Kick-off: walking gorilla coding kit

Our client, a consumer toy brand, wants a buildable coding robot kit for children from eight. A child builds a gorilla from bricks round a powered hub, programs it by Bluetooth from a tablet, and watches it walk. Plan for 60,000 kits a year.

**It must**
- walk at 80 mm/s or more on a hard floor;
- notice an obstacle ahead, tell coloured cards apart, and show coloured light;
- have two motor outputs that can run independently, because the brand's other models use the same hub and some of them steer;
- stay within 220 mm long, 110 mm wide and 180 mm high in every pose of its walk;
- weigh no more than 350 g with cells;
- run on 4.5 V from replaceable household cells, draw no more than 2 W while walking, and walk for four hours on a set.

**It must fit the common brick system**
- Pitch 8.0 mm; bricks 9.6 and plates 3.2 mm high; studs 4.85 mm across.
- Pin holes 4.9 mm; cross axles 4.7 mm across with 1.85 mm arms. Both hub outputs take that axle.

**Safety and handling**
- Indoor use, to EN 71-1 and IEC 62115.
- Cells are reached only with a tool, and whatever holds them in must not come loose.
- Reversed cells or a limb held fast must not overheat anything.
- The child builds without tools. No pin joint should need more than 15 N, in or out.

**Cost and maker**
The brand will pay 16 euros ex works, boxed, without cells. That is tight for this many pieces, so buy in little and make each tool earn its keep. The contract maker is a plastics moulder with a small electronics line. It has no two-colour moulding and no ultrasonic welder. Its bench hands work with presses, screwdrivers, glue and soldering irons.

The designer's answer:

**1. What the walk asks for**

At the 350 g limit the robot weighs 3.4 N. I estimate that hauling and rocking this body takes about 30 mN·m at the cranks together, or 36 at the mass limit. This has to be tested. The other load case is a child holding a hand fast while both motors stall.

**2. Drag the body; don't lift feet**

Four lifting legs would need four phased cranks, and the hub has two outputs. So both arms reach forward on wheels that roll only one way, then pull. The rear legs are fixed and roll on pulleys.

Swinging the arms alternately looks livelier. But one hand would then stand up to 27 mm lower than the other over a 72 mm track, a roll of about 20°. The arms therefore move in step, and an axle joiner ties the two cranks together. The price is that the gorilla can't steer.

**3. Stroke and speed**

- The shoulder is 24 mm behind the hub's front. The hand axle is 96 mm down the arm, and the link meets the arm at 48 mm.
- The 96 mm link runs to a crank pin 12.65 mm off centre, in a system hole of the crank gear. The arm swings from about 1° to 44° ahead of plumb.
- One turn gains about 70 mm, less up to 4.7 mm of ratchet play (30π/20). At 105 rpm that is 65 × 1.75 = 114 mm/s before slip.
- The gear's inner pin holes, 5.7 mm off centre, would give about 31 mm a turn, or 54 mm/s even without ratchet play. That is too slow.

**4. One-way hands from ordinary pieces**

A bought roller clutch in each hand would work, but it costs money and hides the trick from the child. Instead a 20-tooth ratchet gear shares the axle with two tyred wheels, and a four-stud beam hangs against it as a gravity pawl. The same beam moulding also forms the neck. One wheel moulding serves as rear pulley and as tyred hand wheel, eight in all. This is the price aim at work.

**5. Cells set the hub**

- Three C cells at about 65 g each would bring the robot to some 416 g.
- AAA cells hold about 1.1 Ah. Walking draws about 0.31 A (two motors at 0.1, lights 0.07, logic 0.04), so they last 3.5 hours, which is too short.
- AA cells weigh 69 g a set and should last about six hours.

Three AA cells side by side need 44 mm, so a six-stud hub. The arms and hands add 32 mm on each side, which makes 112 mm against 110. Two cells below and one above fit a hub four studs wide, 31.8 mm, and four bricks high.

**6. Motors and gears**

Only 17.8 mm is free between the pin sockets on the hub's two sides. A size 130 motor is 25 mm long, so it would have to lie lengthwise and drive through a right-angle stage. Size N20 cans, 15 mm long, lie across the hub, one above the other.

Bought gearmotors would save design work, but the moulder can make eight small gears far more cheaply. So the hub takes bare motors.

- Hub stages: 10:38 and 10:46 at module 0.4, then 10:36 at module 0.5, together 62.9:1.
- Outside: 24:40 at module 1. The 32 mm centre distance is four pitches, so both axles lie on the brick grid. The total is 104.9:1.
- Torque per crank: 0.35 mN·m × 104.9 × 0.9⁴ = 24 mN·m. Two give 48 against the 36 asked. Stall gives about 80 each.
- Last hub mesh at stall: 53 mN·m / 9 mm = 5.9 N. With a 3 mm face and a form factor near 0.3, 5.9 / (3 × 0.5 × 0.3) = 13 MPa, against a yield of some 60 MPa for acetal and 40 for moist nylon. Walking gives about 3 MPa; fatigue and wear are to be tested.

Acetal and nylon alternate, so unlike plastics meet at every mesh. All bearings are plain. The hub's middle gears run on 1.5 mm steel shafts, its output gears on fixed spigots and in the covers, and cross axles turn in beam holes.

**7. Joints a child can make and undo**

Split acetal pins carry a low barb, 5.1 mm across, with ramps of 25° and 30°. I expect 7 to 10 N in and 8 to 12 N out, to be tested. Pivot pins are 4.7 mm and run free. Fixing pins are 4.94 mm and grip. Legs and shoulder posts sit on two pins each, so moved straight they may ask 14 to 20 N on and 16 to 24 N off. Unless they go on and come off pin by pin under 15 N, the barb must be lowered.

**8. Cells and stall**

The door hooks in at the rear and closes with one M2 screw. An E-clip on the screw's waist keeps it in the door. The pin sockets beside the rear contacts are blind, so that a wire pushed in can't short the cells.

A transistor blocks reversed cells, and a resettable fuse protects the battery line. The controller stops both motors after two seconds over 0.3 A. Even if one winding took all of that, it would see 0.3² × 6.4 Ω = 0.6 W. If the cut-off fails, each stalled winding takes 0.5² × 6.4 Ω = 1.6 W, and the 1.5 A fuse won't trip at 1.1 A. That heat must be worked out, and the fuse made smaller if it is too much.

**9. How the main families are made**

| Family | Material and process | What it asks of the shape |
|---|---|---|
| Bricks, plates, slopes | ABS, two-part moulds; a slide for side studs | 0.6° draft, 1.2 mm roofs |
| Beams | ABS, with two side slides | straight cross holes |
| Pins, axles | acetal, moulded; core pins where bored | parting along the axis |
| Gears | acetal or nylon, moulded | thin webs and rims |
| Hub shells | ABS, moulded; case and lid with slides | screws, as welding is out |
| Light strip | polycarbonate, moulded | its own piece, as two-colour moulding is out |
| Tyres | thermoplastic elastomer, moulded | stretched on, 0.3 mm on the radius |
| Contacts, springs | stamped steel, coiled wire, nickel-plated | soldered together before fitting |
| Boards | glass-epoxy, reflowed; infrared lamp and receiver soldered by hand | all main-board parts on one face |

Bought: motors, shafts, screws, door clip and insert, the boards' components, connectors, switch, infrared lamp and receiver, leads, grommets, tape and resin.

**10. Leads**

Battery and motor leads end in keyed plugs under the board, with about 50 mm to spare so that the lid can lie open beside the case. Each sensor has a fixed four-core ribbon through a grommet in the lid. The infrared sensor is the nose and looks forward. The colour sensor is the tail and looks back. No lead crosses a moving joint.

**Making the hub**
1. Melt the door's insert into the case, press in the contacts, bend the tags and solder on the leads; glue in the cell tape.
2. Press in shafts and motors, add the gears, and drop in the light strip.
3. Plug all five leads into the board beside the case, turn lid and board over, and drive four screws from the cell bay.
4. Fit each gear cover with two screws. Two dowels on the case guide it before it meets the shafts.
5. Solder the ribbons to the sensor boards, close the sensors with glue and resin, and fit the door with its captive screw.

**Building the gorilla**
1. Fit the cells on their tape and shut the door.
2. Build back, neck and head on the hub's studs.
3. Lay in the joiner; pin on the legs with their drive gears; push in the crank axles and fit the crank gears, with both crank holes alike.
4. Build and pin on the arms, then the links.
5. Lay the back tiles and the tail last, over the crank axles.

For service, the tape lifts the cells out. The lid's screws are reached through the empty bay; the gear covers come off before the lid, as their pegs hold its rear down.

**Check against the brief**

| Target | Verdict |
|---|---|
| 80 mm/s | to be tested; 114 calculated before slip and roll-back |
| 220 × 110 × 180 mm | met: about 190 long at full reach, 96 wide, 158 high when reared up |
| 350 g | met on an estimate of 290 g; to be weighed |
| 4.5 V | met, three AA cells |
| 2 W walking | to be tested; 0.31 A × 4.5 V = 1.4 W |
| Four hours | to be tested; about six expected |
| Two independent outputs | met at the hub; tied together in the gorilla |
| Brick system | met by the sizes: pitch 8.0, bricks 9.6, plates 3.2, studs 4.85, pin holes 4.9, axles and output sockets for 4.7 with 1.85 arms; not met in the gear covers, whose pin holes widen outward from 4.86 to 5.08 and must be cored straight at 4.9 |
| Bluetooth, obstacle, colours, light | provided; ranges to be tested |
| Cells behind a tool, nothing loose | met for the tool, and the screw stays in the door; hold in a drop to be tested |
| Reversed cells, held limb, IEC 62115 | to be tested, also with the cut-off failed |
| EN 71-1 | not met while the links are rigid; not shown for the open gears; the rest to be tested |
| No tools for building, 15 N pins | no tool but for the cell door; forces to be tested |
| 60,000 a year | suits moulding throughout |
| 16 euros | not costed; pieces, tools, assembly and box must be priced before release; served by moulded hub gears, plain bearings, the beam pawl and shared mouldings |

**Trade-offs I accept, and what stays open**
- The gorilla walks straight only. Motors set against each other stall and are cut off.
- The pawls have no stop. After the robot has been upside down, a child flips them back.
- The rear pulleys roll both ways, so some stroke may be lost while the arms reach. 80 mm/s needs 46 of the 65 mm a turn. This stays open: the drag of both axles must be worked out, and the pulleys made one-way if more than 19 mm is lost.
- Near dead centre the link pushes harder than at mid-stroke. A jammed hand must be tested there. The links are still rigid, and the cut-off comes too late for a finger caught between arm and body. Before release they must be made to give way, in push and in pull, at a force above what walking asks and below what hurts a child, and be tested for it.
- The outside gears mesh within a finger's reach, with no guard in the model. They need one, or proof that they can't crush a finger.

design.py (build123d, millimetres) builds the pieces and their assembly, and ends with product, the parts list, where each made piece names the folder of its shop programs. Its other words: bodies: what moves as one, the first standing still; joins: how the copies of a body hold; joints: a tree, each at 0 in the pose drawn; loops: pins that close a linkage; couples: gears, screws, belts and cables; followers: pushed along until they touch; rolls: how it runs on the floor; rocks: how it rocks; springs: their two ends; cables: drawn only; order: each copy with the way it comes from, and how far; show: about six seconds of the product at work; along: threaded on before the wire is fixed; yearly: how many are made in a year; spec: the ratings, loads, sizes and flows of such a product; drives: what moves each axis. Part 1 of 3:

FILE: design.py
"""Each motor turns a crank, and a joiner keeps both cranks in step; a long link rocks each arm, and a ratchet wheel in the hand drags the body on.
Places are in the hub's frame: x to the rear from the hub's front, y across, z up from the hub's top."""
import math
from collections import defaultdict
from functools import cache

from build123d import *


# ---------------------------------------------------------------- the brick system
PITCH = 8.0
PLAY = 0.1                  # off each side of a brick
BRICK = 9.6
PLATE = 3.2
STUD_D = 4.85               # common brick system: 0.05 tight in its grip, for moulds that hold 0.02
STUD_H = 1.7
STUD_BORE = 3.1             # presses on a post or bar of the common brick system; at 3.2 its wall would not fill
SIDE_STUD_BORE = 3.0        # only cores the stud out
GRIP_D = 4.8
GRIP_H = 1.8                # the grip has no draft
RIM = PITCH / 2 - PLAY - GRIP_D / 2
TUBE_BORE = GRIP_D          # a tube takes a stud too
POST_D = PITCH - GRIP_D
WALL = 1.2
LIP = 1.7                   # the upright foot of a slope
DRAFT = 0.6                 # degrees
BOSS_DRAFT = 1.0            # on hidden tubes and bosses
RIM_NOTCH = 3.4             # where a stud reaches through a round plate's rim
EDGE = 0.15                 # break on the studs

HOLE_D = 4.9                # pin hole of the common brick system
HOLE_Z = 5.8
SINK_D = 6.2
SINK_H = 0.8
BARREL_D = 6.8              # round a pin hole inside a beam, and across a tube under a brick
HOLE_LENGTH = PITCH - 2 * PLAY - 2 * SINK_H

PIN_D = 4.7                 # runs in a pin hole
TIGHT_PIN_D = 4.94
PIN_BORE = 3.1
PIN_COLLAR_D = 5.9
PIN_END = 7.7               # from the middle of the collar
PIN_BARB_D, PIN_BARB_W = 5.1, 2.6       # a low ridge on the middle of each leg: 7 to 10 N in, 8 to 12 N out, at 1% strain
PIN_LEAD, PIN_RETURN = 25, 30           # degrees of its two ramps
PIN_CREST = 7.3             # of the barb, just past the end of the hole
PIN_SLIT = (1.0, 6.4)       # wide, deep
AXLE = (4.7, 1.85)          # cross axle of the common brick system: across, arm
AXLE_HOLE = (4.8, 1.8)
AXLE_STOP = (6.2, 0.8)
BUSH_D, BUSH_WAIST_D, BUSH_FLANGE = 7.3, 6.8, 1.4
BUSH_SLOT = 4.4             # long, in the stop pin's bush
LEAD_IN, SMALL_LEAD_IN = 0.4, 0.2

# ---------------------------------------------------------------- gears and wheels
PRESSURE_ANGLE = 20
ADDENDUM, DEDENDUM = 0.9, 1.25      # in modules
FULL_ADDENDUM = 1.0                 # on the hub's wheels, so that they stay in mesh with all their play
BACKLASH = 0.14                     # off each tooth, in modules
MODULE = 1.0
CRANK_TEETH, DRIVE_TEETH, RATCHET_TEETH = 40, 24, 20
TOOTH_WIDTH = 3.7
GEAR_RIM = 1.4
GEAR_BOSS_D = 6.6
SLIT = 1.0
SLIT_SPAN = 8.4                     # across a gear's axle hole
RATCHET_RING = (6.6, 7.8)           # radii
RATCHET_CROWN = 2.6                 # width of the teeth at their tips
WHEEL_D, WHEEL_W, WHEEL_WEB, WHEEL_BOSS_D, WHEEL_RIM = 24.0, 3.8, 2.4, 8.0, 1.3
GROOVE = (0.7, 2.4, 0.8)            # deep, wide at the rim, wide at its floor
TYRE_D = 30.0
TYRE_STRETCH = 0.3                  # on the radius

# ---------------------------------------------------------------- the hub
HUB_STUDS = (14, 4)
HUB_REAR = HUB_STUDS[0] * PITCH - PLAY
HUB_SIDE = HUB_STUDS[1] * PITCH / 2 - PLAY
HUB_FLOOR = -4 * BRICK
HUB_CORNER = 4.0
LID_Z = -PLATE
DOOR_Z = HUB_FLOOR + PLATE
SEAM_X = 67.6                       # the cell case ends, the gear covers begin
SOCKET_Z = [HOLE_Z - k * PITCH for k in (2, 3, 4, 5)]
SOCKET_END = HUB_SIDE - SINK_H - HOLE_LENGTH
BLIND_COLUMN = 64                   # the sockets beside the rear contacts are shut, so that no wire can short the cells; they grip by friction
SOCKET_FLOOR = PITCH * HUB_STUDS[1] / 2 - PIN_END - PLAY / 2
SOCKET_PAD = (7.2, 7.25, -21.8)     # shuts them in the bay: wide, its face at the roof, its foot
LAND = 1.8                          # the straight part of a drafted bore
PANELS = [(20.0, 44.2, (24, 32, 40)), (52.0, 66.4, (56, 64))]       # sunk side panels: from, to, sockets
PANEL_Z = (-4.3, -26.0)
COVER_SOCKETS = [(x, SOCKET_Z[0]) for x in (72, 88, 96)] + [(x, SOCKET_Z[3]) for x in (72, 80, 88, 96)]
RIB = 1.0
STRIP_END, STRIP_Z, STRIP_BROW = 12.0, -7.8, (-6.6, 5.7, 7.7)       # light strip; its brow: z, half widths
DOOR_TAB = (4.0, -31.6)             # wide, top
DOOR_TONGUE = (2.0, 5.0, 4.5)       # long, wide, off the middle
DOOR_SCREW_X = 5.0
FIT = 0.1                           # between mouldings of the hub

CELL_D, CELL_LENGTH, CELL_PIP = 14.3, 50.3, (5.1, 1.2)
CELL_PITCH = 14.6                   # the bay takes IEC R6 cells of 14.5 x 50.5
CELL_Z = -29.9
TOP_CELL_Z = CELL_Z + CELL_PITCH * math.sin(math.radians(60))
BAY_R = 7.4
BAY_ROOF, BAY_EAVES = -9.8, -7.2
CONTACT_T = 0.4
SPRING_D, SPRING_WIRE, SPRING_FITTED, SPRING_FREE = 4.0, 0.4, 4.0, 7.5      # 4.9 N on a cell, 3.4 on the shortest
SPRING_Y = BAY_R + SPRING_D / 2     # the lower cells' springs stand outside the upper cell's way in
BAY_FRONT = 11.0
BAY_REAR = BAY_FRONT + 2 * CONTACT_T + SPRING_FITTED + CELL_LENGTH
CONTACT_CLIPS = ((-12.5, -29.0), (3.65, -12.6), (12.5, -29.0))     # y and foot of the clips on a bay's end
CLIP_H, CLIP_LIP = 1.2, 0.4
CELL_RIBS = (16.0, 48.0)            # with the pad behind, they steady the upper cell
CONTACT_BITE, CONTACT_CORNER = 0.03, 0.5
CONTACT_Z = (-34.4, -25.0, -10.4)   # foot, shoulder, head
TAG_Y = {"bridge": -3.6, "end": 5.35}      # a contact's tag goes through the roof and is bent over
TAG_ANGLE, TAG_TIP = {"bridge": 90, "end": 45}, {"bridge": 1.3, "end": 4.2}     # a lead is soldered to the tip of an end tag, 3 mm clear of the plastic
TAG_W, TAG_BEND = 1.2, 0.2
TAG_FOLD = BAY_ROOF + WALL - TAG_BEND
TAG_TOP = {kind: TAG_FOLD + math.radians(TAG_ANGLE[kind]) * (TAG_BEND + CONTACT_T / 2) + TAG_TIP[kind] for kind in TAG_Y}      # before it is bent
TAPE_X, TAPE_W, TAPE_T, TAPE_END = 36.0, 6.0, 0.1, 1.0      # pulls the cells out; its tail ends at this y, beside the door's rib

FAST_MODULE, OUTPUT_MODULE = 0.4, 0.5       # of the first two stages, and of the last
PINION_TEETH, FIRST_TEETH, SECOND_TEETH, OUTPUT_TEETH = 10, 38, 46, 36
SHIFT = 0.3
MOTOR_D, MOTOR_FLATS, MOTOR_LENGTH, MOTOR_SHAFT = 12.0, 10.0, 15.0, (1.0, 4.5)      # size N20
MOTOR_FLAT = (0.2, 3.6)             # on the shaft: deep, long
MOTOR_BOSS = (4.0, 0.7)
MOTOR_TAGS = [(-3.5, -1.8), (-3.5, 1.8)]
MOTOR_X, MOTOR_MID, MOTOR_APART = 75.5, -22.0, 11.0
FRAME_T = 1.6
FRAME_TOP, FRAME_REAR = -8.0, HUB_REAR - WALL - 3 * FIT
FLANGE_T, FLANGE_ENDS = 1.4, (82.0, 87.0)       # above and below the motors, they tie both screw bosses to the cell case
KEEL = 4.0                          # half width of the lower flange under the output gears
MOTOR_GRIP = (1.0, 3.8)             # a motor's seat runs from so far before the middle of the hub to so far past it
MOTOR_STOP = (76.0, 2.4, 1.5, 0.9)  # the lip that a motor is pressed against: x, wide, high, thick
DOWELS = [(80.6, -9.6), (106.0, -17.0)]         # lead each cover on before it meets the shafts
DOWEL_D, DOWEL_END = 2.4, 13.5
COVER_RIB_X = 84.0                  # bears on the lower flange
SHAFT_D, SHAFT_LENGTH, GEAR_BORE = 1.5, 28.0, 1.6
SPIGOT_D, SPIGOT_BORE, SPIGOT_END = 2.7, 2.85, 7.0      # on the frame, for the output gears
PRESS, SHAFT_PRESS, MOTOR_PRESS, PINION_PRESS = 0.04, 0.02, 0.08, 0.01
END_PLAY = 0.15
GEAR_FOOT = FRAME_T / 2 + END_PLAY  # the lanes of the gears, out from the middle of the hub
SECOND_LANES = (GEAR_FOOT, 3.6, 7.9)
FIRST_LANES = (GEAR_FOOT, 8.8, 11.3, 11.9)
OUTPUT_LANES = (4.4, 7.4, SOCKET_END - END_PLAY)
PINION_LANES = (8.5, 11.7)
JOURNAL_D, JOURNAL_HOLE = 7.0, 7.2
HUB_BOSS_D = 3.6
THRUST_NOSE = (2.5, 0.5)            # on the cover's bosses: across, high; the gears' gate scars pass round it

SCREW_D, SCREW_LENGTH, SCREW_HEAD = 1.7, 6.0, (3.2, 1.4)
PILOT_D, CLEAR_D, HEAD_ROOM_D = 1.35, 1.95, 3.5
SCREW_BOSS_D, SCREW_WELL_D = 4.0, 5.5
COVER_SCREWS = [(84.0, -6.5), (106.7, -33.0)]
COVER_SEAT = 5.4
LID_SCREWS = (24.0, 56.0)
FRONT_SCREWS = [(2 * PITCH, y) for y in (-12.0, 12.0)]      # hold the lid's front down when a brick is pulled off it
FRONT_WELL_D = 4.0                  # where their wells open into the cell bay
LID_SEAT = -6.6
LID_LUG = (103.0, -5.8, 2.0)        # x, z, peg
INSERT = (3.0, 4.0)
INSERT_BOSS = (2 * INSERT[0], INSERT[1] + 1.5)      # across, high
DOOR_SCREW = (2.0, 5.0, 4.0, 1.6)   # thread, length, head, head height
DOOR_PITCH, DOOR_WAIST = 0.4, (1.5, 2.0)        # a clip on its waist keeps the screw in the door, and lifts the door as the screw backs out
DOOR_CLIP = (4.0, 0.4, 1.28)        # DIN 6799: across, thick, mouth; the door bears on the insert through it
DOOR_HOLE_D, DOOR_SEAT = 2.2, DOOR_Z - 1.4
DOOR_SWING = 4.0                    # degrees, about its rear edge
DOOR_RIB = 0.9

BOARD_X, BOARD_W, BOARD_T = (2.6, 107.6), 25.0, 1.0
BOARD_CORNER = 1.5
BOARD_Z = LID_Z + FIT
BOARD_HOLE_D = 4.3
BOARD_NOTCH = 4.8                   # in each edge, round the lid's front bosses
BOARD_PADS = [(x, y) for x in (30.0, 62.0) for y in (-11.5, 11.5)] + [(96.0, 0.0)]
LIGHT_AT = (6.0, 9.5)
SWITCH = (2.6, 4.5, 3.3)            # Alps SKRT, pushed from the side
PLUNGER = (1.0, 2.0, 1.2)
BUTTON, BUTTON_TRAVEL, BUTTON_DROP, BUTTON_PROUD = (7.0, 3.8), 0.2, 0.6, 0.8
BUTTON_FLANGE = (1.5, 1.2, 0.5)     # wide, from, clear of the wall
SWITCH_X = BOARD_X[1] - 0.8
BUTTON_X = SWITCH_X + 2 * BUTTON_TRAVEL
BUTTON_Z = BOARD_Z - SWITCH[2] / 2
HEADER, HEADER_WALL, WAY_PITCH = (4.5, 1.55), 0.4, 1.2      # Molex Pico-EZmate: deep, high
HEADERS = {"battery": (77.5, 0.0), "left motor": (77.5, -7.6), "right motor": (77.5, 7.6), "nose": (10.5, 0.0), "tail": (98.5, 6.5)}     # under the board
OUTLETS = {name: (x, HEADERS[name][1]) for name, x in (("nose", 2 * PITCH), ("tail", 13 * PITCH))}      # the sensors' fixed leads leave between the lid's studs
GROMMET, GROMMET_FLANGE = (1.8, 4.2), (4.4, 7.4, 0.8)       # moulded on each ribbon: its neck in the lid, its flange under it
BOARD_SLOT = (1.6, 6.4)             # lets a sensor's plug through
WIRE_D, CORE_D, WIRE_BEND, RIBBON_BEND = 0.7, 0.55, 2.4, 1.8
CORE_PITCH = CORE_D + FIT / 2
LOOP_X, LOOP_Y, LOOP_Z = 46.0, 3.7, -7.8        # the service loops of battery and motor leads lie on the bay's roof, round a screw's cup

SENSOR_ROOM = (11.8, 2.9, 8.5)      # wide, floor, roof
SENSOR_FACE, SENSOR_RECESS, SENSOR_SUNK = 1.2, 1.4, 0.15
SENSOR_DEPTH = 6.8                  # from the housing's front to the back of the board
SENSOR_BOARD, SENSOR_CORNER = (11.5, 5.4, 0.8), 0.5
SENSOR_Z = (SENSOR_ROOM[1] + SENSOR_ROOM[2]) / 2
LENS_Y, LENS_HOLE_D = 3.2, 4.0
LEGS_APART, LEG, LEG_HOLE_D = 2.54, (0.5, 1.5), 0.9     # of a 3 mm lamp
LEAD_PADS_Y = -1.3                  # on the back of a sensor's board
BEAD = (4.8, 1.8, 1.0)              # of resin over those pads: takes a pull on the ribbon
NOSE_OUTLET = (10.0, 4.6)
POTTING = 0.9                       # of resin in that outlet: shuts in the board's back and the lamps' legs, and takes a pull on the ribbon
RESISTOR_AT, RESISTOR = (0.7, 1.2), (0.6, 1.1, 0.45)        # two of size 0402 on the back of the infrared board
LEAD_GROOVE = (5.0, 2.2)
LEAD_SLOT = (3.6, 1.2, 5.6)         # wide, high, z
LEAD_CHANNEL = (2.8, 0.7)           # under the colour sensor: wide, deep
SENSOR_EDGE = 0.5

# ---------------------------------------------------------------- the linkage
SHOULDER = (3 * PITCH, HOLE_Z + PITCH)
CRANK = (12 * PITCH, HOLE_Z)
OUTPUT = (CRANK[0], SOCKET_Z[2])
CRANK_PIN = (CRANK[0] - PITCH / 2, CRANK[1] - 1.5 * PITCH)
LINK_LENGTH = 12 * PITCH
ELBOW_DOWN, PAWL_DOWN, WHEEL_DOWN = 6 * PITCH, 8 * PITCH, 12 * PITCH        # from the shoulder
REAR_DOWN = 5 * PITCH               # from the hub's output
PAWL_ANGLE = 27.0                   # ahead of the arm
RATCHET_PHASE = 10.0
POST_RELIEF = (1.3, 7.4)            # lets the pawl pass 0.5 under the shoulder post
LEFT, RIGHT = -1, 1


def meet(a, ra, b, rb):
    """Where the circles round a and b cross, to the left of the way from a to b."""
    apart = math.dist(a, b)
    along = (ra**2 - rb**2 + apart**2) / (2 * apart)
    across = math.sqrt(ra**2 - along**2)
    u, v = (b[0] - a[0]) / apart, (b[1] - a[1]) / apart
    return a[0] + along * u - across * v, a[1] + along * v + across * u


def ahead(a, b):
    """Degrees by which the line from a down to b leans ahead of plumb."""
    return math.degrees(math.atan2(a[0] - b[0], a[1] - b[1]))


def down(a, angle, length):
    return a[0] - length * math.sin(math.radians(angle)), a[1] - length * math.cos(math.radians(angle))


ELBOW = meet(CRANK_PIN, LINK_LENGTH, SHOULDER, ELBOW_DOWN)
ARM_ANGLE, LINK_ANGLE = ahead(SHOULDER, ELBOW), ahead(CRANK_PIN, ELBOW)
PAWL, HAND_AXLE = down(SHOULDER, ARM_ANGLE, PAWL_DOWN), down(SHOULDER, ARM_ANGLE, WHEEL_DOWN)
REAR_AXLE = down(OUTPUT, 0, REAR_DOWN)

MOTORS = {LEFT: (MOTOR_X, MOTOR_MID + MOTOR_APART / 2), RIGHT: (MOTOR_X, MOTOR_MID - MOTOR_APART / 2)}
FIRST_APART = FAST_MODULE * (PINION_TEETH + FIRST_TEETH) / 2
SECOND_APART = FAST_MODULE * (PINION_TEETH + SECOND_TEETH) / 2
OUTPUT_APART = OUTPUT_MODULE * (PINION_TEETH + OUTPUT_TEETH) / 2
FIRST_SHAFT = meet(MOTORS[LEFT], FIRST_APART, MOTORS[RIGHT], FIRST_APART)
SECOND_SHAFT = meet(FIRST_SHAFT, SECOND_APART, OUTPUT, OUTPUT_APART)

BASE = (Align.CENTER, Align.CENTER, Align.MIN)

MOTOR_NAME = "brushed DC motor N20, 4.5 V 0.6 W, 11000 rpm, 0.35 mN m, stall 1.7 mN m at 0.7 A, 1 mm shaft with a flat, with suppression capacitor"
SWITCH_NAME = "tactile switch Alps SKRTLAE010, 12 V 50 mA"
# The motor through 104.9 to 1, less a tenth at each of four meshes; at stall, cells, fuse, bridge and shunt let 0.5 A through.
# Walking asks 0.03 N m of both cranks together at the top of the lift.
CRANK_RATING = {"rated": 0.024, "peak": 0.08, "speed": 630}


# ================================================================ features that all bricks share
def length(studs):
    return studs * PITCH - 2 * PLAY


def grid(nx, ny):
    return [((i - (nx - 1) / 2) * PITCH, (j - (ny - 1) / 2) * PITCH) for i in range(nx) for j in range(ny)]


def blank(nx, ny, height):
    """The drafted block that a brick is cut from."""
    with BuildPart() as block:
        with BuildSketch():
            Rectangle(length(nx), length(ny))
        extrude(amount=height, taper=DRAFT)
    return block.part


@cache
def stud(bore=0.0):
    with BuildPart() as knob:
        Cylinder(STUD_D / 2, STUD_H, align=BASE)
        chamfer(knob.edges().sort_by(Axis.Z)[-1], EDGE)
        if bore:
            Cylinder(bore / 2, STUD_H, align=BASE, mode=Mode.SUBTRACT)
    return knob.part


def studs(places, z, hollow=False):
    return [Pos(x, y, z) * stud(STUD_BORE if hollow else 0.0) for x, y in places]


def column(d, height, spread):
    """A post or bore under a brick: straight in the grip, drafted above it (spread 1 widens, -1 narrows)."""
    top = d / 2 + spread * (height - GRIP_H) * math.tan(math.radians(BOSS_DRAFT))
    with BuildPart() as post:
        with BuildSketch(Plane.XZ):
            Polygon((0, 0), (d / 2, 0), (d / 2, GRIP_H), (top, height), (0, height), align=None)
        revolve(axis=Axis.Z)
    return post.part


@cache
def tube(height):
    """The outside of a tube under a brick: it bulges between the four studs that it grips."""
    with BuildPart() as post:
        add(column(BARREL_D, height, 1))
        with Locations(*grid(2, 2)):
            add(column(GRIP_D, height, -1), mode=Mode.SUBTRACT)
    return post.part


def underside(nx, ny, height):
    """The room under a brick, round the tubes or posts that grip the studs."""
    with BuildPart() as room:
        with BuildSketch():
            Rectangle(length(nx) - 2 * RIM, length(ny) - 2 * RIM)
        extrude(amount=GRIP_H)
        extrude(room.faces().sort_by(Axis.Z)[-1], amount=height - GRIP_H, taper=DRAFT)
        if min(nx, ny) > 1:
            with Locations(*grid(nx - 1, ny - 1)):
                add(tube(height), mode=Mode.SUBTRACT)
                add(column(TUBE_BORE, height, -1))
        elif max(nx, ny) > 1:
            posts = grid(max(nx - 1, 1), max(ny - 1, 1))
            with Locations(*posts):
                add(column(POST_D, height, 1), mode=Mode.SUBTRACT)
            if height > PLATE:  # a web ties each post to the walls
                with BuildSketch(Plane.XY.offset(height)):
                    with Locations(*posts):
                        Rectangle(RIM, PITCH, rotation=0 if nx > 1 else 90)
                extrude(amount=WALL / 2 - height, taper=DRAFT, mode=Mode.SUBTRACT)
    return room.part


def brick(nx, ny, height, studded=True, holed=False):
    with BuildPart() as piece:
        add(blank(nx, ny, height))
        add(underside(nx, ny, height - WALL), mode=Mode.SUBTRACT)
        if studded:
            add(studs(grid(nx, ny), height))
        if holed:
            with Locations(*grid(nx - 1, 1)):
                Cylinder(HOLE_D / 2, height, align=BASE, mode=Mode.SUBTRACT)
    return piece.part


@cache
def pin_hole():
    """A pin hole through one stud's width, along z, counterbored at both ends."""
    with BuildPart() as hole:
        Cylinder(HOLE_D / 2, PITCH)
        with Locations((0, 0, HOLE_LENGTH / 2), Location((0, 0, -HOLE_LENGTH / 2), (180, 0, 0))):
            Cylinder(SINK_D / 2, SINK_H + PLAY, align=BASE)
    return hole.part


def cross(across, arm):
    with BuildSketch() as section:
        Rectangle(across, arm)
        Rectangle(arm, across)
    return section.sketch


def beam_body(n):
    """A brick one stud wide, with a barrel between each two studs."""
    spread = (BRICK - HOLE_Z) * math.tan(math.radians(2 * DRAFT))
    with BuildPart() as room:
        add(underside(n, 1, BRICK - WALL))
        with BuildSketch(Plane.XZ):
            with Locations(*[(x, HOLE_Z) for x, _ in grid(n - 1, 1)]):
                Circle(BARREL_D / 2)
                Polygon((-BARREL_D / 2, 0), (BARREL_D / 2, 0), (BARREL_D / 2 + spread, BRICK - HOLE_Z), (-BARREL_D / 2 - spread, BRICK - HOLE_Z), align=None)
        extrude(amount=PITCH / 2, both=True, mode=Mode.SUBTRACT)
    with BuildPart() as piece:
        add(blank(n, 1, BRICK))
        add(room.part, mode=Mode.SUBTRACT)
        add(studs(grid(n, 1), BRICK, hollow=True))
    return piece.part


@cache
def beam(n):
    with BuildPart() as piece:
        add(beam_body(n))
        with Locations(*[Location((x, 0, HOLE_Z), (90, 0, 0)) for x, _ in grid(n - 1, 1)]):
            add(pin_hole(), mode=Mode.SUBTRACT)
    return piece.part


def side_view(*runs):
    """An outline in XZ. A run is a corner (x, z), or two of them: a point on an arc, and the arc's end."""
    with BuildSketch(Plane.XZ) as view:
        with BuildLine():
            last = runs[0]
            for run in (*runs[1:], runs[0]):
                if isinstance(run[0], tuple):
                    ThreePointArc(last, *run)
                    last = run[1]
                else:
                    Line(last, run)
                    last = run
        make_face()
    return view.sketch


def bow(crown, foot):
    """The point half way along x on an arc that is level at its crown and runs down to foot."""
    run, drop = foot[0] - crown[0], crown[1] - foot[1]
    radius = (run**2 + drop**2) / (2 * drop)
    return crown[0] + run / 2, crown[1] - radius + math.sqrt(radius**2 - run**2 / 4)


def notch(x, n, z):
    """What is cut from under a stretch of n studs that stands z higher than the rest."""
    half = n * PITCH / 2
    return side_view((x - half - PLAY, 0), (x + half + PLAY, 0), (x + half, z), (x - half, z))


def shaped(nx, ny, height, outline, seats, top_studs=()):
    """A brick cut to a side outline. seats: (x, studs along x, z) of each stretch that grips studs."""
    roof = Face(outline.face().outer_wire().offset_2d(-WALL, kind=Kind.INTERSECTION))
    with BuildPart() as piece:
        add(blank(nx, ny, height))
        extrude(outline, amount=ny * PITCH, both=True, mode=Mode.INTERSECT)
        for x, n, z in seats:
            with BuildPart(mode=Mode.SUBTRACT):
                extrude(roof, amount=ny * PITCH, both=True)
                with Locations((x, 0, z)):
                    Box(length(n), length(ny), GRIP_H, align=BASE)
                    add(underside(n, ny, height - z), mode=Mode.INTERSECT)
                if z:
                    extrude(notch(x, n, z), amount=ny * PITCH, both=True)
        if top_studs:
            add(studs(*top_studs))
    return piece.part


def slope(nx, ny, height):
    """A slope that falls toward +x from one row of studs."""
    end = length(nx) / 2
    outline = side_view((-end, 0), (end, 0), (end, LIP), (PITCH - PLAY - end, height), (-end, height))
    return shaped(nx, ny, height, outline, [(0, nx, 0)], (grid(nx, ny)[:ny], height))


def disc(n, notch_width=RIM_NOTCH):
    """A round plate without studs, n studs across; its rim is notched where a stud reaches through."""
    with BuildPart() as room:
        Cylinder(length(n) / 2 - WALL, PLATE - WALL, align=BASE)
        with Locations(*grid(n, n)):
            Cylinder(GRIP_D / 2, GRIP_H, align=BASE)
        with PolarLocations(length(n) / 2, 4, start_angle=45):
            Box(3 * WALL, notch_width, GRIP_H, align=BASE)
        with Locations(*grid(n - 1, n - 1)):
            add(tube(PLATE - WALL), mode=Mode.SUBTRACT)
            Cylinder(TUBE_BORE / 2, PLATE - WALL, align=BASE)
    with BuildPart() as piece:
        Cylinder(length(n) / 2, PLATE, align=BASE)
        add(room.part, mode=Mode.SUBTRACT)
    return piece.part


# ================================================================ bricks, plates and tiles
def make_brick_1x2():
    return brick(2, 1, BRICK)


def make_brick_1x4():
    return brick(4, 1, BRICK)


def make_brick_2x4():
    return brick(4, 2, BRICK)


def make_plate_1x2():
    return brick(2, 1, PLATE)


def make_plate_1x3():
    return brick(3, 1, PLATE)


def make_plate_1x4():
    return brick(4, 1, PLATE)


def make_plate_1x6():
    return brick(6, 1, PLATE)


def make_plate_1x8():
    return brick(8, 1, PLATE)


def make_plate_2x2():
    return brick(2, 2, PLATE)


def make_plate_2x3():
    return brick(3, 2, PLATE)


def make_holed_plate_2x6():
    return brick(6, 2, PLATE, holed=True)


def make_holed_plate_2x8():
    return brick(8, 2, PLATE, holed=True)


def make_tile_1x4():
    return brick(4, 1, PLATE, studded=False)


def make_tile_1x8():
    return brick(8, 1, PLATE, studded=False)


def make_side_stud_brick():
    """Carries an eye or an ear on the stud in its +x face."""
    face = length(1) / 2
    with BuildPart() as piece:
        add(brick(1, 1, BRICK))
        with Locations(Location((face, 0, HOLE_Z), (0, 90, 0))):
            add(stud(SIDE_STUD_BORE))
        with Locations(Location((face, 0, HOLE_Z), (0, -90, 0))):
            Cylinder(STUD_D / 2, RIM / 2, align=BASE)
    return piece.part


# ================================================================ beams
def make_beam_1x2():
    return beam(2)


def make_beam_1x4():
    return beam(4)


def make_beam_1x6():
    return beam(6)


def make_beam_1x8():
    return beam(8)


def make_beam_1x12():
    return beam(12)


def make_beam_1x16():
    return beam(16)


def make_shoulder_post():
    """A beam of eight studs, eased at its lower end where the pawl swings under it."""
    end, (deep, high) = length(8) / 2, POST_RELIEF
    with BuildPart() as piece:
        add(beam(8))
        extrude(side_view((end - RIM - deep, BRICK - WALL), (end - RIM, GRIP_H), (end - WALL, GRIP_H), (end - WALL, BRICK - WALL)), amount=GRIP_D / 2, both=True)
        extrude(side_view((end - deep - PLAY, BRICK), (end - deep, BRICK - high / 2), (end, BRICK - high), (end, BRICK)), amount=PITCH, both=True, mode=Mode.SUBTRACT)
    return piece.part


def make_axle_brick():
    with BuildPart() as piece:
        add(beam_body(2))
        extrude(Plane.XZ * Pos(0, HOLE_Z) * cross(*AXLE_HOLE), amount=PITCH, both=True, mode=Mode.SUBTRACT)
    return piece.part


# ================================================================ slopes and curves
def make_slope_1x2():
    return slope(2, 1, BRICK)


def make_steep_slope():
    return slope(2, 1, 2 * BRICK)


def make_low_slope():
    end, height = length(1) / 2, 2 * PLATE
    return shaped(1, 2, height, side_view((-end, 0), (end, 0), (end, LIP), (-end, height)), [(0, 1, 0)])


def make_inverted_slope():
    """Stands on one stud and leans out to two; the overhang is cored from above through its stud."""
    end = length(2) / 2
    outline = side_view((-end, 0), (-PLAY, 0), (end, BRICK - LIP), (end, BRICK), (-end, BRICK))
    with BuildPart() as pocket:
        with BuildSketch(Plane.XY.offset(BRICK)):
            with Locations((PITCH / 2, 0)):
                Rectangle(length(1) - 2 * WALL, length(1) - 2 * WALL)
        extrude(amount=-BRICK, taper=DRAFT)
        extrude(Pos(0, 0, LIP) * outline, amount=PITCH, both=True, mode=Mode.INTERSECT)
        with Locations((PITCH / 2, 0)):
            Cylinder(STUD_BORE / 2, 2 * BRICK, align=BASE, mode=Mode.INTERSECT)
    with BuildPart() as piece:
        add(shaped(2, 1, BRICK, outline, [(-PITCH / 2, 1, 0)], (grid(2, 1), BRICK, True)))
        add(pocket.part, mode=Mode.SUBTRACT)
    return piece.part


def make_curve_1x3():
    """The toe: its high end stands one plate above the rest."""
    end = length(3) / 2
    crown, foot = (-end, BRICK), (end, LIP)
    outline = side_view((-end, 0), (end, 0), foot, (bow(crown, foot), crown))
    return shaped(3, 1, BRICK, outline, [(-PITCH, 1, PLATE), (PITCH / 2, 2, 0)])


def make_curve_1x6():
    """The upper arm: two studs, then a long bow."""
    end = length(6) / 2
    crown, foot = (-PITCH, BRICK), (end, LIP)
    outline = side_view((-end, 0), (end, 0), foot, (bow(crown, foot), crown), (-end, BRICK))
    return shaped(6, 1, BRICK, outline, [(0, 6, 0)], (grid(6, 1)[:2], BRICK))


def make_arch():
    """The bridge of the nose and the nape: a bow on two feet, with its middle one plate higher."""
    end, height = length(4) / 2, 2 * PLATE
    outline = side_view((-end, 0), (end, 0), (end, LIP), ((0, height), (-end, LIP)))
    return shaped(4, 1, height, outline, [(-1.5 * PITCH, 1, 0), (0, 2, PLATE), (1.5 * PITCH, 1, 0)])


def make_hand():
    """The knuckles: a rounded block of four studs' width, with a studded tab behind it."""
    end, height, tab = length(2) / 2, BRICK + PLATE, BRICK - PLATE
    radius = end - 1
    round_at = (end - radius + radius * math.sqrt(0.5), height - radius + radius * math.sqrt(0.5))
    outline = side_view((-end, 0), (end, 0), (end, height - radius), (round_at, (end - radius, height)), (2 * PLAY, height), (PLAY, BRICK), (-end, BRICK))
    return shaped(2, 4, height, outline, [(-PITCH / 2, 1, tab), (PITCH / 2, 1, 0)], (grid(2, 4)[:4], BRICK))


# ================================================================ round pieces
def make_eye():
    with BuildPart() as piece:
        add(disc(2))
        fillet(piece.faces().sort_by(Axis.Z)[-1].edges(), 2 * EDGE)
    return piece.part


def make_ear():
    with BuildPart() as piece:
        add(make_eye())
        Cylinder(HOLE_D / 2, PLATE, align=BASE, mode=Mode.SUBTRACT)
    return piece.part


def make_round_plate_2x2():
    with BuildPart() as piece:
        add(disc(2))
        add(studs(grid(2, 2), PLATE))
        Cylinder(length(2) / 2, BRICK, align=BASE, mode=Mode.INTERSECT)
    return piece.part


def make_round_plate_4x4():
    with BuildPart() as piece:
        add(disc(4, GRIP_D + FIT))
        add(studs([at for at in grid(4, 4) if math.hypot(*at) < length(4) / 2], PLATE))
    return piece.part


# ================================================================ pins and axles, along z
def slot(wide, start, end):
    """A round-ended slit along z, right through along y."""
    with BuildPart() as cut:
        with BuildSketch(Plane.XZ):
            with Locations((0, (start + end) / 2)):
                SlotOverall(end - start, wide, rotation=90)
        extrude(amount=PITCH, both=True)
    return cut.part


def pin_end(d, longer=0.0):
    """Half a pin: collar, split shank, and on each leg a barb that cams into its hole and out again; a longer pin has a second one."""
    end, barb = PIN_END + longer, PIN_BARB_D / 2
    lead, back = (math.tan(math.radians(angle)) for angle in (PIN_LEAD, PIN_RETURN))
    with BuildPart() as half:
        with BuildSketch(Plane.XZ):
            with Locations(*[(0, PIN_CREST + z) for z in sorted({0.0, longer})]):
                Polygon((0, -barb / back), (barb, 0), (0, barb / lead), align=None)
        revolve(axis=Axis.Z)
        Box(PITCH, PIN_BARB_W, end, align=BASE, mode=Mode.INTERSECT)
        with BuildSketch(Plane.XZ):
            Polygon((0, 0), (PIN_COLLAR_D / 2, 0), (PIN_COLLAR_D / 2, SINK_H), (d / 2, SINK_H), (d / 2, end - LEAD_IN), (d / 2 - LEAD_IN * lead, end), (0, end), align=None)
        revolve(axis=Axis.Z)
        with Locations((0, 0, longer)):
            Cylinder(PIN_BORE / 2, PIN_END, align=BASE, mode=Mode.SUBTRACT)
        add(slot(PIN_SLIT[0], PIN_END - PIN_SLIT[1], end + PITCH), mode=Mode.SUBTRACT)
    return half.part


def axle(n):
    with BuildPart() as rod:
        Cylinder(AXLE[0] / 2, length(n))
        chamfer(rod.edges().filter_by(GeomType.CIRCLE), LEAD_IN)
        extrude(cross(PITCH, AXLE[1]), amount=n * PITCH, both=True, mode=Mode.INTERSECT)
    return rod.part


def make_pivot_pin():
    with BuildPart() as piece:
        add(pin_end(PIN_D))
        mirror(about=Plane.XY)
    return piece.part


def make_tight_pin():
    with BuildPart() as piece:
        add(pin_end(TIGHT_PIN_D))
        mirror(about=Plane.XY)
    return piece.part


def make_axle_pin():
    """A pivot pin toward +z, a cross axle toward -z."""
    with BuildPart() as piece:
        add(axle(2))
        split(bisect_by=Plane.XY, keep=Keep.BOTTOM)
        add(pin_end(PIN_D))
        Cylinder(PIN_COLLAR_D / 2, SINK_H, align=BASE)
    return piece.part


def make_axle_3():
    return axle(3)


def make_axle_4():
    return axle(4)


def make_stop_pin():
    """A tight pin two studs long toward +z, on a slotted bush with an axle socket; its slit runs on past the middle barbs, so that they spring as a short pin's do."""
    with BuildPart() as piece:
        add(pin_end(TIGHT_PIN_D, PITCH))
        with Locations((0, 0, WALL)):
            Cone(PIN_BORE / 2 - 2 * PLAY, PIN_BORE / 2, PITCH - WALL, align=BASE, mode=Mode.SUBTRACT)
        with Locations((0, 0, -length(1))):
            Cylinder(BUSH_D / 2, length(1), align=BASE)
        extrude(Plane.XY.offset(-WALL) * cross(*AXLE_HOLE), amount=-PITCH, mode=Mode.SUBTRACT)
        add(slot(SLIT, -(length(1) + BUSH_SLOT) / 2, -(length(1) - BUSH_SLOT) / 2), mode=Mode.SUBTRACT)
    return piece.part


def make_pin_sleeve():
    """Joins two pins end to end; their barbs catch in its windows."""
    with BuildPart() as piece:
        Cylinder(BUSH_D / 2, length(2))
        Cylinder(HOLE_D / 2, length(2), mode=Mode.SUBTRACT)
        Box(PITCH, HOLE_D + FIT, 2 * (SINK_H + PLAY), mode=Mode.SUBTRACT)
    return piece.part


def make_stop_axle():
    with BuildPart() as piece:
        add(axle(4))
        with Locations((0, 0, -length(4) / 2)):
            Cylinder(AXLE_STOP[0] / 2, AXLE_STOP[1], align=BASE)
    return piece.part


def make_axle_joiner():
    """Takes the inner ends of both crank axles, so that they turn as one."""
    with BuildPart() as piece:
        Cylinder(BUSH_WAIST_D / 2, length(2))
        with Locations(*[(0, 0, way * (length(2) - BUSH_FLANGE) / 2) for way in (-1, 1)]):
            Cylinder(BUSH_D / 2, BUSH_FLANGE)
        extrude(cross(*AXLE_HOLE), amount=PITCH, both=True, mode=Mode.SUBTRACT)
    return piece.part


# ================================================================ gears and wheels, along z
def root_radius(module, count, shift=0.0):
    return module * (count / 2 + shift - DEDENDUM)


@cache
def teeth(module, count, shift=0.0, addendum=ADDENDUM):
    """The outline of an involute spur gear, with a tooth on +x."""
    pressure = math.radians(PRESSURE_ANGLE)
    base, root, tip = module * count / 2 * math.cos(pressure), root_radius(module, count, shift), module * (count / 2 + shift + addendum)
    start = max(base, root)

    def flank(radius, way):
        roll = math.acos(min(base / radius, 1))
        half = (math.pi / 2 + 2 * shift * math.tan(pressure) - BACKLASH) / count + math.tan(pressure) - pressure - math.tan(roll) + roll
        return radius * math.cos(half), way * radius * math.sin(half)

    with BuildSketch() as tooth:
        with BuildLine():
            for way in (-1, 1):
                ThreePointArc(*[flank(radius, way) for radius in (start, (start + tip) / 2, tip)])
            Line(flank(tip, -1), flank(tip, 1))
            Polyline(flank(start, -1), flank(root - module / 2, -1), flank(root - module / 2, 1), flank(start, 1))
        make_face()
    with BuildSketch() as outline:
        Circle(root)
        with PolarLocations(0, count):
            add(tooth.sketch)
    return outline.sketch


def kit_gear(count, holes, phase):
    """A toothed rim on a thin web, with a boss round each pin hole and a thrust collar on -z."""
    with BuildPart() as gear:
        extrude(Rot(0, 0, phase) * teeth(MODULE, count), amount=TOOTH_WIDTH / 2, both=True)
        Cylinder(root_radius(MODULE, count) - GEAR_RIM, TOOTH_WIDTH, mode=Mode.SUBTRACT)
        Cylinder(root_radius(MODULE, count) - GEAR_RIM, WALL)
        with Locations(*holes):
            Cylinder(GEAR_BOSS_D / 2, HOLE_LENGTH)
        Box(PITCH, PITCH, HOLE_LENGTH)
        with Locations((0, 0, -length(1) / 2)):
            Cylinder(SINK_D / 2, SINK_H, align=BASE)
    return gear.part


def make_crank_gear():
    holes = [at for at in grid(4, 4) if math.hypot(*at) < 2 * PITCH]
    spoke = root_radius(MODULE, CRANK_TEETH) - GEAR_RIM / 2 - PITCH
    with BuildPart() as piece:
        add(kit_gear(CRANK_TEETH, holes, 0))
        with PolarLocations(PITCH, 4):
            Box(PITCH - 1, PITCH, HOLE_LENGTH)
        with PolarLocations(PITCH + spoke / 2, 4, start_angle=45):
            Box(spoke, RIB, TOOTH_WIDTH)
        with BuildSketch():
            with Locations(*holes):
                Circle(HOLE_D / 2)
            with PolarLocations(PITCH, 4):
                add(cross(*AXLE_HOLE))
                Rectangle(SLIT, 1.25 * PITCH)
            add(cross(*AXLE_HOLE))
            SlotOverall(SLIT_SPAN, SLIT)
        extrude(amount=PITCH, both=True, mode=Mode.SUBTRACT)
    return piece.part


def make_drive_gear():
    with BuildPart() as piece:
        add(kit_gear(DRIVE_TEETH, grid(2, 2), 180 / DRIVE_TEETH))
        with BuildSketch():
            with Locations(*grid(2, 2)):
                Circle(HOLE_D / 2)
            add(cross(*AXLE_HOLE))
            SlotOverall(SLIT_SPAN, SLIT, rotation=90)
        extrude(amount=PITCH, both=True, mode=Mode.SUBTRACT)
    return piece.part


def make_ratchet_gear():
    """The axle's stop sinks into its -z face. Its double bevel teeth are spur teeth with bevelled ends."""
    half, (inner, outer) = length(1) / 2, RATCHET_RING
    tip = MODULE * (RATCHET_TEETH / 2 + 1)
    with BuildPart() as piece:
        with BuildSketch(Plane.XZ):
            Polygon((inner, -half), (outer, -half), (outer + 1, -half + 0.3), (tip, -RATCHET_CROWN / 2), (tip, RATCHET_CROWN / 2), (outer + 1, half - 0.3), (outer, half), (inner, half),
                    (inner - PLAY, WALL / 2), (0, WALL / 2), (0, -WALL / 2), (inner - PLAY, -WALL / 2), align=None)
        revolve(axis=Axis.Z)
        extrude(teeth(MODULE, RATCHET_TEETH), amount=PITCH, both=True, mode=Mode.INTERSECT)
        with BuildSketch(Plane.XY.offset(AXLE_STOP[1] - half)):
            add(cross(2 * inner + 1, RIB))
            add(cross(AXLE_HOLE[0] + 2 * RIB, AXLE_HOLE[1] + 2 * RIB))
            add(cross(SLIT_SPAN + 2 * RIB, SLIT + 2 * RIB))
        extrude(amount=2 * (half - AXLE_STOP[1]))
        with Locations((0, 0, WALL / 2)):
            Cylinder(GEAR_BOSS_D / 2, half - WALL / 2, align=BASE)  # bears on the arm
        with BuildSketch():
            add([cross(*AXLE_HOLE), cross(SLIT_SPAN, SLIT)])
        extrude(amount=PITCH, both=True, mode=Mode.SUBTRACT)
    return piece.part


def make_wheel():
    """A pulley with six pin holes; it runs bare behind and tyred in front."""
    rim, half, (deep, wide, narrow) = WHEEL_D / 2, WHEEL_W / 2, GROOVE
    face = [(0, half), (WHEEL_BOSS_D / 2, half), (WHEEL_BOSS_D / 2, WHEEL_WEB / 2), (rim - WHEEL_RIM, WHEEL_WEB / 2), (rim - WHEEL_RIM, half), (rim, half), (rim, wide / 2), (rim - deep, narrow / 2)]
    with BuildPart() as piece:
        with BuildSketch(Plane.XZ):
            Polygon(*[(r, -z) for r, z in face], *face[::-1], align=None)
        revolve(axis=Axis.Z)
        with PolarLocations(PITCH, 6, start_angle=30):
            Cylinder(HOLE_D / 2, WHEEL_W, mode=Mode.SUBTRACT)
            with Locations(*[(0, 0, way * (WHEEL_WEB + 1) / 2 + way * half / 10) for way in (-1, 1)]):
                Cylinder(SINK_D / 2 - 2 * PLAY, 1 + half / 5, mode=Mode.SUBTRACT)
        with BuildSketch():
            add(cross(*AXLE_HOLE))
            SlotOverall(WHEEL_BOSS_D + 2.5, SLIT)
        extrude(amount=WHEEL_W, both=True, mode=Mode.SUBTRACT)
    return piece.part


def make_tyre():
    seat, half, (deep, wide, narrow) = WHEEL_D / 2 - TYRE_STRETCH, WHEEL_W / 2, GROOVE
    with BuildPart() as piece:
        with BuildSketch(Plane.XZ) as section:
            Polygon((seat, -half), (TYRE_D / 2, -half), (TYRE_D / 2, half), (seat, half), (seat, wide / 2), (seat - deep, narrow / 2), (seat - deep, -narrow / 2), (seat, -wide / 2), align=None)
            fillet(section.vertices().group_by(Axis.X)[-1], 1.4)
        revolve(axis=Axis.Z)
    return piece.part


# ================================================================ the hub, in its own frame
def plan(front, rear, inset=0.0):
    """The hub's outline from above, between two x."""
    with BuildSketch() as outline:
        with Locations(((PLAY + HUB_REAR) / 2, 0)):
            RectangleRounded(HUB_REAR - PLAY - 2 * inset, 2 * (HUB_SIDE - inset), HUB_CORNER - inset)
        with Locations((front, 0)):
            Rectangle(rear - front, 4 * HUB_SIDE, align=(Align.MIN, Align.CENTER), mode=Mode.INTERSECT)
    return outline.sketch


def pillar(d, at, start, end, taper=DRAFT):
    """A drafted round boss or core across the hub at (x, z), of diameter d at y = start, running to y = end."""
    with BuildPart() as post:
        with BuildSketch(Plane((at[0], start, at[1]), z_dir=(0, end - start, 0))):
            Circle(d / 2)
        extrude(amount=abs(end - start), taper=taper)
    return post.part


def peg(d, at, start, end, taper=DRAFT):
    """The same with a lead-in at its tip."""
    long = abs(end - start)
    tip = d / 2 - (long - LEAD_IN) * math.tan(math.radians(taper))
    with BuildPart() as post:
        with BuildSketch(Plane.XZ):
            Polygon((0, 0), (d / 2, 0), (tip, long - LEAD_IN), (tip - LEAD_IN, long), (0, long), align=None)
        revolve(axis=Axis.Z)
    return Plane((at[0], start, at[1]), z_dir=(0, end - start, 0)) * post.part


def mouth(d, at, y, inward, lead_in):
    """The lead-in of a bore across the hub that begins at y."""
    return pillar(d + 2 * lead_in, at, y, y + inward * 2 * lead_in, 45)


def slab(x0, x1, z0, z1, start, end, taper=DRAFT):
    """The same with a square outline."""
    with BuildPart() as block:
        with BuildSketch(Plane(((x0 + x1) / 2, start, (z0 + z1) / 2), x_dir=(1, 0, 0), z_dir=(0, end - start, 0))):
            Rectangle(abs(x1 - x0), abs(z1 - z0))
        extrude(amount=abs(end - start), taper=taper)
    return block.part


def upright(outline, start, end, taper=DRAFT):
    """An outline drawn up or down from z = start to z = end, narrowing."""
    with BuildPart() as block:
        extrude(Plane.XY.offset(start) * outline, amount=abs(end - start), dir=(0, 0, end - start), taper=taper)
    return block.part


def patch(x0, x1, y0, y1):
    with BuildSketch() as outline:
        with Locations(((x0 + x1) / 2, (y0 + y1) / 2)):
            Rectangle(abs(x1 - x0), abs(y1 - y0))
    return outline.sketch


def spot(x, d, y=0.0):
    with BuildSketch() as outline:
        with Locations((x, y)):
            Circle(d / 2)
    return outline.sketch


def bay_section(more):
    """Across the cell bay, grown by more: two cells below, one above between the pin sockets."""
    lean = math.tan(math.radians(DRAFT))
    cell, radius, neck = CELL_PITCH / 2, BAY_R + more, SOCKET_END + more + 2 * PLAY
    shoulder = CELL_Z + math.sqrt(radius**2 - (neck - cell) ** 2)
    eaves, roof, gutter = BAY_EAVES + more, BAY_ROOF + more, BAY_R - more
    with BuildSketch(Plane.YZ) as section:
        with BuildLine():
            Polyline((0, DOOR_Z), (cell + radius + (CELL_Z - DOOR_Z) * lean, DOOR_Z), (cell + radius, CELL_Z))
            RadiusArc((cell + radius, CELL_Z), (neck, shoulder), -radius)
            Polyline((neck, shoulder), (neck - (eaves - shoulder) * lean, eaves), (gutter, eaves), (gutter - PLAY, roof), (0, roof))
            mirror(about=Plane.YZ)
        make_face()
    return section.sketch


def bay(more=0.0):
    with BuildPart() as room:
        extrude(bay_section(more), amount=SEAM_X)
        lean = (BAY_EAVES - DOOR_Z) * math.tan(math.radians(DRAFT))
        front, rear, top = BAY_FRONT - more - PLAY, BAY_REAR + more + PLAY, BAY_EAVES + more
        extrude(side_view((front - lean, DOOR_Z), (rear + lean, DOOR_Z), (rear, top), (front, top)), amount=2 * HUB_SIDE, both=True, mode=Mode.INTERSECT)
    return room.part


BAY_ENDS = [Pos(BAY_FRONT, 0, 0), Pos(BAY_REAR, 0, 0) * Rot(0, 0, 180)]     # x points into the bay


@cache
def socket(deep=SINK_H + HOLE_LENGTH + PLAY):
    """A pin socket along z from a face of the hub; the pin's barbs open behind its end."""
    with BuildPart() as hole:
        Cylinder(HOLE_D / 2, deep, align=BASE)
        Cylinder(SINK_D / 2, SINK_H, align=BASE)
    return hole.part


def side_socket(at, side):
    return Location((at[0], side * HUB_SIDE, at[1]), (side * 90, 0, 0)) * (socket(HUB_SIDE - SOCKET_FLOOR) if at[0] == BLIND_COLUMN else socket())


def side_panel(first, last, columns):
    """The sunk panel in the left side, round its ribbed pin sockets."""
    floor = -SOCKET_END - WALL - 3 * PLAY
    with BuildPart() as room:
        add(slab(first, last, *PANEL_Z, -HUB_SIDE, floor))
        add(bay(WALL), mode=Mode.SUBTRACT)
        for x in columns:
            add(slab(x - RIB / 2 - PLAY, x + RIB / 2 + PLAY, *SOCKET_Z[:2], floor, -HUB_SIDE), mode=Mode.SUBTRACT)
            add([pillar(BARREL_D + 4 * PLAY, (x, z), floor, -HUB_SIDE) for z in SOCKET_Z[:2]], mode=Mode.SUBTRACT)
        for z in SOCKET_Z[:2]:
            add(slab(first - 1, last + 1, z - RIB / 2 - PLAY, z + RIB / 2 + PLAY, floor, -HUB_SIDE), mode=Mode.SUBTRACT)
    return room.part


def strip_outline(play=0.0):
    """The light strip from the front: deeper at the two lights than in the middle."""
    brow, narrow, wide = STRIP_BROW
    half = [(narrow, brow - play), (wide, STRIP_Z - play), (HUB_SIDE + 1, STRIP_Z - play), (HUB_SIDE + 1, LID_Z)]
    with BuildSketch(Plane.YZ) as outline:
        Polygon(*half, *[(-y, z) for y, z in half[::-1]], align=None)
    return outline.sketch


def motor_section(more=0.0):
    with BuildSketch() as section:
        Circle((MOTOR_D + more) / 2)
        Rectangle(2 * MOTOR_D, MOTOR_FLATS + more, mode=Mode.INTERSECT)
    return section.sketch


def motor_seat(side):
    """The room for the motor whose shaft points to that side: a long lead-in from the other side, then the press fit as far as its stop."""
    def section(y, more):
        return Plane.XZ.offset(-side * y) * Pos(*MOTORS[side]) * motor_section(more)

    with BuildPart() as seat:
        loft([section(-COVER_SEAT, LEAD_IN), section(-MOTOR_GRIP[0], -MOTOR_PRESS)])
        extrude(section(-MOTOR_GRIP[0], -MOTOR_PRESS), amount=MOTOR_GRIP[0] + MOTOR_LENGTH / 2, dir=(0, side, 0))
    return seat.part

def gear_frame():
    """The flanged fin behind the cell bay that carries both motors, the gear shafts and the covers."""
    front, rear, top = SEAM_X - WALL / 2, FRAME_REAR, BOARD_Z
    rest, shoulder = BOARD_PADS[-1][0], OUTPUT_LANES[0] - END_PLAY
    upper_screw, lower_screw = COVER_SCREWS
    over, under = (MOTORS[side][1] - side * (MOTOR_FLATS / 2 - FIT) for side in (LEFT, RIGHT))
    stop_x, stop_wide, stop_high, stop_thick = MOTOR_STOP
    with BuildPart() as frame:
        extrude(side_view((front, DOOR_Z), (rear, DOOR_Z), (rear, FRAME_TOP - 2), (rest + 2, FRAME_TOP - 2), (rest + 2, top), (rest - 2, top), (rest - 2, upper_screw[1] + 1),
                          (DOWELS[0][0], upper_screw[1] + 1), (DOWELS[0][0] - 3, FRAME_TOP), (front, FRAME_TOP)), amount=FRAME_T / 2, both=True)
        with BuildSketch(Plane.XZ):
            with Locations(*MOTORS.values()):
                add(motor_section(2 * WALL))
            with Locations((MOTOR_X + 2, MOTOR_MID)):
                Rectangle(MOTOR_D, 3 * MOTOR_D, align=(Align.MIN, Align.CENTER), mode=Mode.SUBTRACT)
        extrude(amount=MOTOR_GRIP[1], both=True)
        for side, flange in ((LEFT, over), (RIGHT, under)):
            add([slab(front, FLANGE_ENDS[0], over, over + FLANGE_T, 0, side * COVER_SEAT), slab(front, FLANGE_ENDS[1], under, under - FLANGE_T, 0, side * COVER_SEAT),
                 slab(FLANGE_ENDS[1] - WALL, lower_screw[0], under, under - FLANGE_T, 0, side * KEEL)])
            web = side_view((FLANGE_ENDS[0] - FLANGE_T - FIT, over + FLANGE_T / 2), (FLANGE_ENDS[0] - FIT, over + FLANGE_T / 2),
                            (upper_screw[0] + FLANGE_T / 2, upper_screw[1]), (upper_screw[0] - FLANGE_T / 2, upper_screw[1]))
            extrude(web, amount=COVER_SEAT - FIT, dir=(0, side, 0), taper=DRAFT)
            add(slab(stop_x - stop_wide / 2, stop_x + stop_wide / 2, flange + side * stop_high, flange - side * (FLANGE_T - FIT), side * MOTOR_GRIP[1], side * (MOTOR_LENGTH / 2 + stop_thick)))
            add([pillar(SCREW_BOSS_D, at, 0, side * COVER_SEAT) for at in COVER_SCREWS])
            for at in DOWELS:
                add([pillar(HUB_BOSS_D, at, 0, side * COVER_SEAT), peg(DOWEL_D, at, side * COVER_SEAT, side * DOWEL_END)])
            add([pillar(HUB_BOSS_D, OUTPUT, 0, side * shoulder), peg(SPIGOT_D, OUTPUT, side * shoulder, side * SPIGOT_END, 0)])
        with BuildSketch(Plane.XZ):
            with Locations(FIRST_SHAFT, SECOND_SHAFT):
                Circle((SHAFT_D - SHAFT_PRESS) / 2)
            with Locations(*COVER_SCREWS):
                Circle(PILOT_D / 2)
        extrude(amount=HUB_SIDE, both=True, mode=Mode.SUBTRACT)
        for side in (LEFT, RIGHT):
            add(motor_seat(side), mode=Mode.SUBTRACT)
            add([mouth(PILOT_D, at, side * COVER_SEAT, -side, SMALL_LEAD_IN) for at in COVER_SCREWS], mode=Mode.SUBTRACT)
        add([mouth(SHAFT_D, at, LEFT * FRAME_T / 2, RIGHT, SMALL_LEAD_IN) for at in (FIRST_SHAFT, SECOND_SHAFT)], mode=Mode.SUBTRACT)
    return frame.part


def case_block():
    """The outside of the hub's front; its rear wall is drafted toward both sides."""
    lean = HUB_SIDE * math.tan(math.radians(DRAFT))
    with BuildPart() as block:
        with BuildSketch(Plane.XY.offset(DOOR_Z)):
            add(plan(0, SEAM_X + 1))
            Polygon((0, -HUB_SIDE), (SEAM_X, -HUB_SIDE), (SEAM_X + lean, 0), (SEAM_X, HUB_SIDE), (0, HUB_SIDE), align=None, mode=Mode.INTERSECT)
        extrude(amount=LID_Z - DOOR_Z)
    return block.part


def make_hub_case():
    """The front of the hub: the cell bay from below, the board's room from above, pin sockets in three sides."""
    inner, floor = HUB_SIDE - WALL, DOOR_Z + WALL
    tube_end = PLAY + SINK_H + HOLE_LENGTH
    pad_wide, pad_face, pad_foot = SOCKET_PAD
    with BuildPart() as top_room:
        add(upright(plan(0, PANELS[0][0] - WALL, WALL), LID_Z, floor))
        add(upright(patch(PANELS[0][1] + WALL, PANELS[1][0] - WALL, -inner, inner), LID_Z, PANEL_Z[1]))
        with Locations((BAY_FRONT, 0, PANEL_Z[1])):
            Box(SEAM_X, 2 * HUB_SIDE, BRICK, align=(Align.MIN, Align.CENTER, Align.MAX), mode=Mode.SUBTRACT)
        add(upright(patch(BAY_FRONT, SEAM_X + 1, -SOCKET_END, SOCKET_END), LID_Z, BAY_ROOF))
        add(bay(WALL), mode=Mode.SUBTRACT)
        add(upright(patch(0, tube_end, -BARREL_D / 2 - 2 * PLAY, BARREL_D / 2 + 2 * PLAY), floor, SOCKET_Z[1] + BARREL_D / 2), mode=Mode.SUBTRACT)
        for x in LID_SCREWS:
            add(upright(spot(x, SCREW_WELL_D + 1), BAY_ROOF, BOARD_Z), mode=Mode.SUBTRACT)
        for x, y in FRONT_SCREWS:
            add(upright(patch(x - FRONT_WELL_D / 2 - WALL, PANELS[0][0], math.copysign(SOCKET_END, y), math.copysign(HUB_SIDE, y)), CELL_Z, LID_SEAT), mode=Mode.SUBTRACT)
    with BuildPart() as piece:
        add(case_block())
        add(gear_frame())
        add([top_room.part, bay()], mode=Mode.SUBTRACT)
        for x, wide in [(x, WALL) for x in CELL_RIBS] + [(BLIND_COLUMN, pad_wide)]:
            add([upright(patch(x - wide / 2, x + wide / 2, side * pad_face, side * (SOCKET_END + WALL / 2)), BAY_EAVES + FIT, pad_foot) for side in (LEFT, RIGHT)])
        for panel in PANELS:
            left = side_panel(*panel)
            add([left, left.mirror(Plane.XZ)], mode=Mode.SUBTRACT)
            add([side_socket((x, z), side) for x in panel[2] for z in SOCKET_Z[:2] for side in (LEFT, RIGHT)], mode=Mode.SUBTRACT)
        with Locations(*[Location((PLAY, 0, z), (0, 90, 0)) for z in SOCKET_Z[1:3]]):
            add(socket(), mode=Mode.SUBTRACT)
        with BuildSketch(Plane.YZ):  # the waisted core between the two front sockets
            with Locations((0, sum(SOCKET_Z[1:3]) / 2)):
                RectangleRounded(5.2, 2.8, 0.6)
            with Locations(*[(0, z) for z in SOCKET_Z[1:3]]):
                Circle(SINK_D / 2 + 0.4, mode=Mode.SUBTRACT)
        extrude(amount=2.8, mode=Mode.SUBTRACT)
        add(extrude(strip_outline(FIT), amount=STRIP_END + FIT, mode=Mode.PRIVATE) - bay(WALL), mode=Mode.SUBTRACT)
        with Locations((0, 0, DOOR_Z)):
            Box(2 * (WALL + 2 * FIT), DOOR_TAB[0] + 2 * FIT, DOOR_TAB[1] + FIT - DOOR_Z, align=BASE, mode=Mode.SUBTRACT)
        with Locations((DOOR_SCREW_X, 0, DOOR_Z)):
            add(upright(spot(0, INSERT_BOSS[0]), 0, INSERT_BOSS[1]))
            Cylinder((INSERT[0] - PRESS) / 2, INSERT_BOSS[1], align=BASE, mode=Mode.SUBTRACT)
        for x in LID_SCREWS:  # a cup for the lid's boss, over a well for the screw's head
            with Locations((x, 0, LID_SEAT)):
                Cone(SCREW_BOSS_D / 2 + FIT / 2, SCREW_BOSS_D / 2 + FIT, BOARD_Z - LID_SEAT, align=BASE, mode=Mode.SUBTRACT)
                Cylinder(CLEAR_D / 2, BRICK, mode=Mode.SUBTRACT)
            with Locations((x, 0, LID_SEAT - WALL)):
                Cylinder(HEAD_ROOM_D / 2, PLATE, align=(Align.CENTER, Align.CENTER, Align.MAX), mode=Mode.SUBTRACT)
        for x, y in FRONT_SCREWS:  # a seat for the lid's boss, over a well from the cell bay
            with Locations((x, y, LID_SEAT)):
                Cone(SCREW_BOSS_D / 2 + 2 * FIT, SCREW_BOSS_D / 2 + 3 * FIT, BOARD_Z - LID_SEAT, align=BASE, mode=Mode.SUBTRACT)
                Cylinder(CLEAR_D / 2, BRICK, mode=Mode.SUBTRACT)
            add(upright(spot(x, FRONT_WELL_D, y), CELL_Z, LID_SEAT - WALL), mode=Mode.SUBTRACT)
        with Locations(*[(x, y, LID_Z) for x, y in BOARD_PADS[:-1]]):
            Cylinder(1.5, BOARD_Z - LID_Z, align=BASE)
        for end in BAY_ENDS:  # seats for the contacts, and slots for their tags
            add(end * contact_seat())
            with Locations(*[end * Pos(-FIT, y, BAY_ROOF) for y in TAG_Y.values()]):
                Box(WALL, TAG_W + 2 * FIT, PLATE, align=(Align.MIN, Align.CENTER, Align.CENTER), mode=Mode.SUBTRACT)
    return piece.part
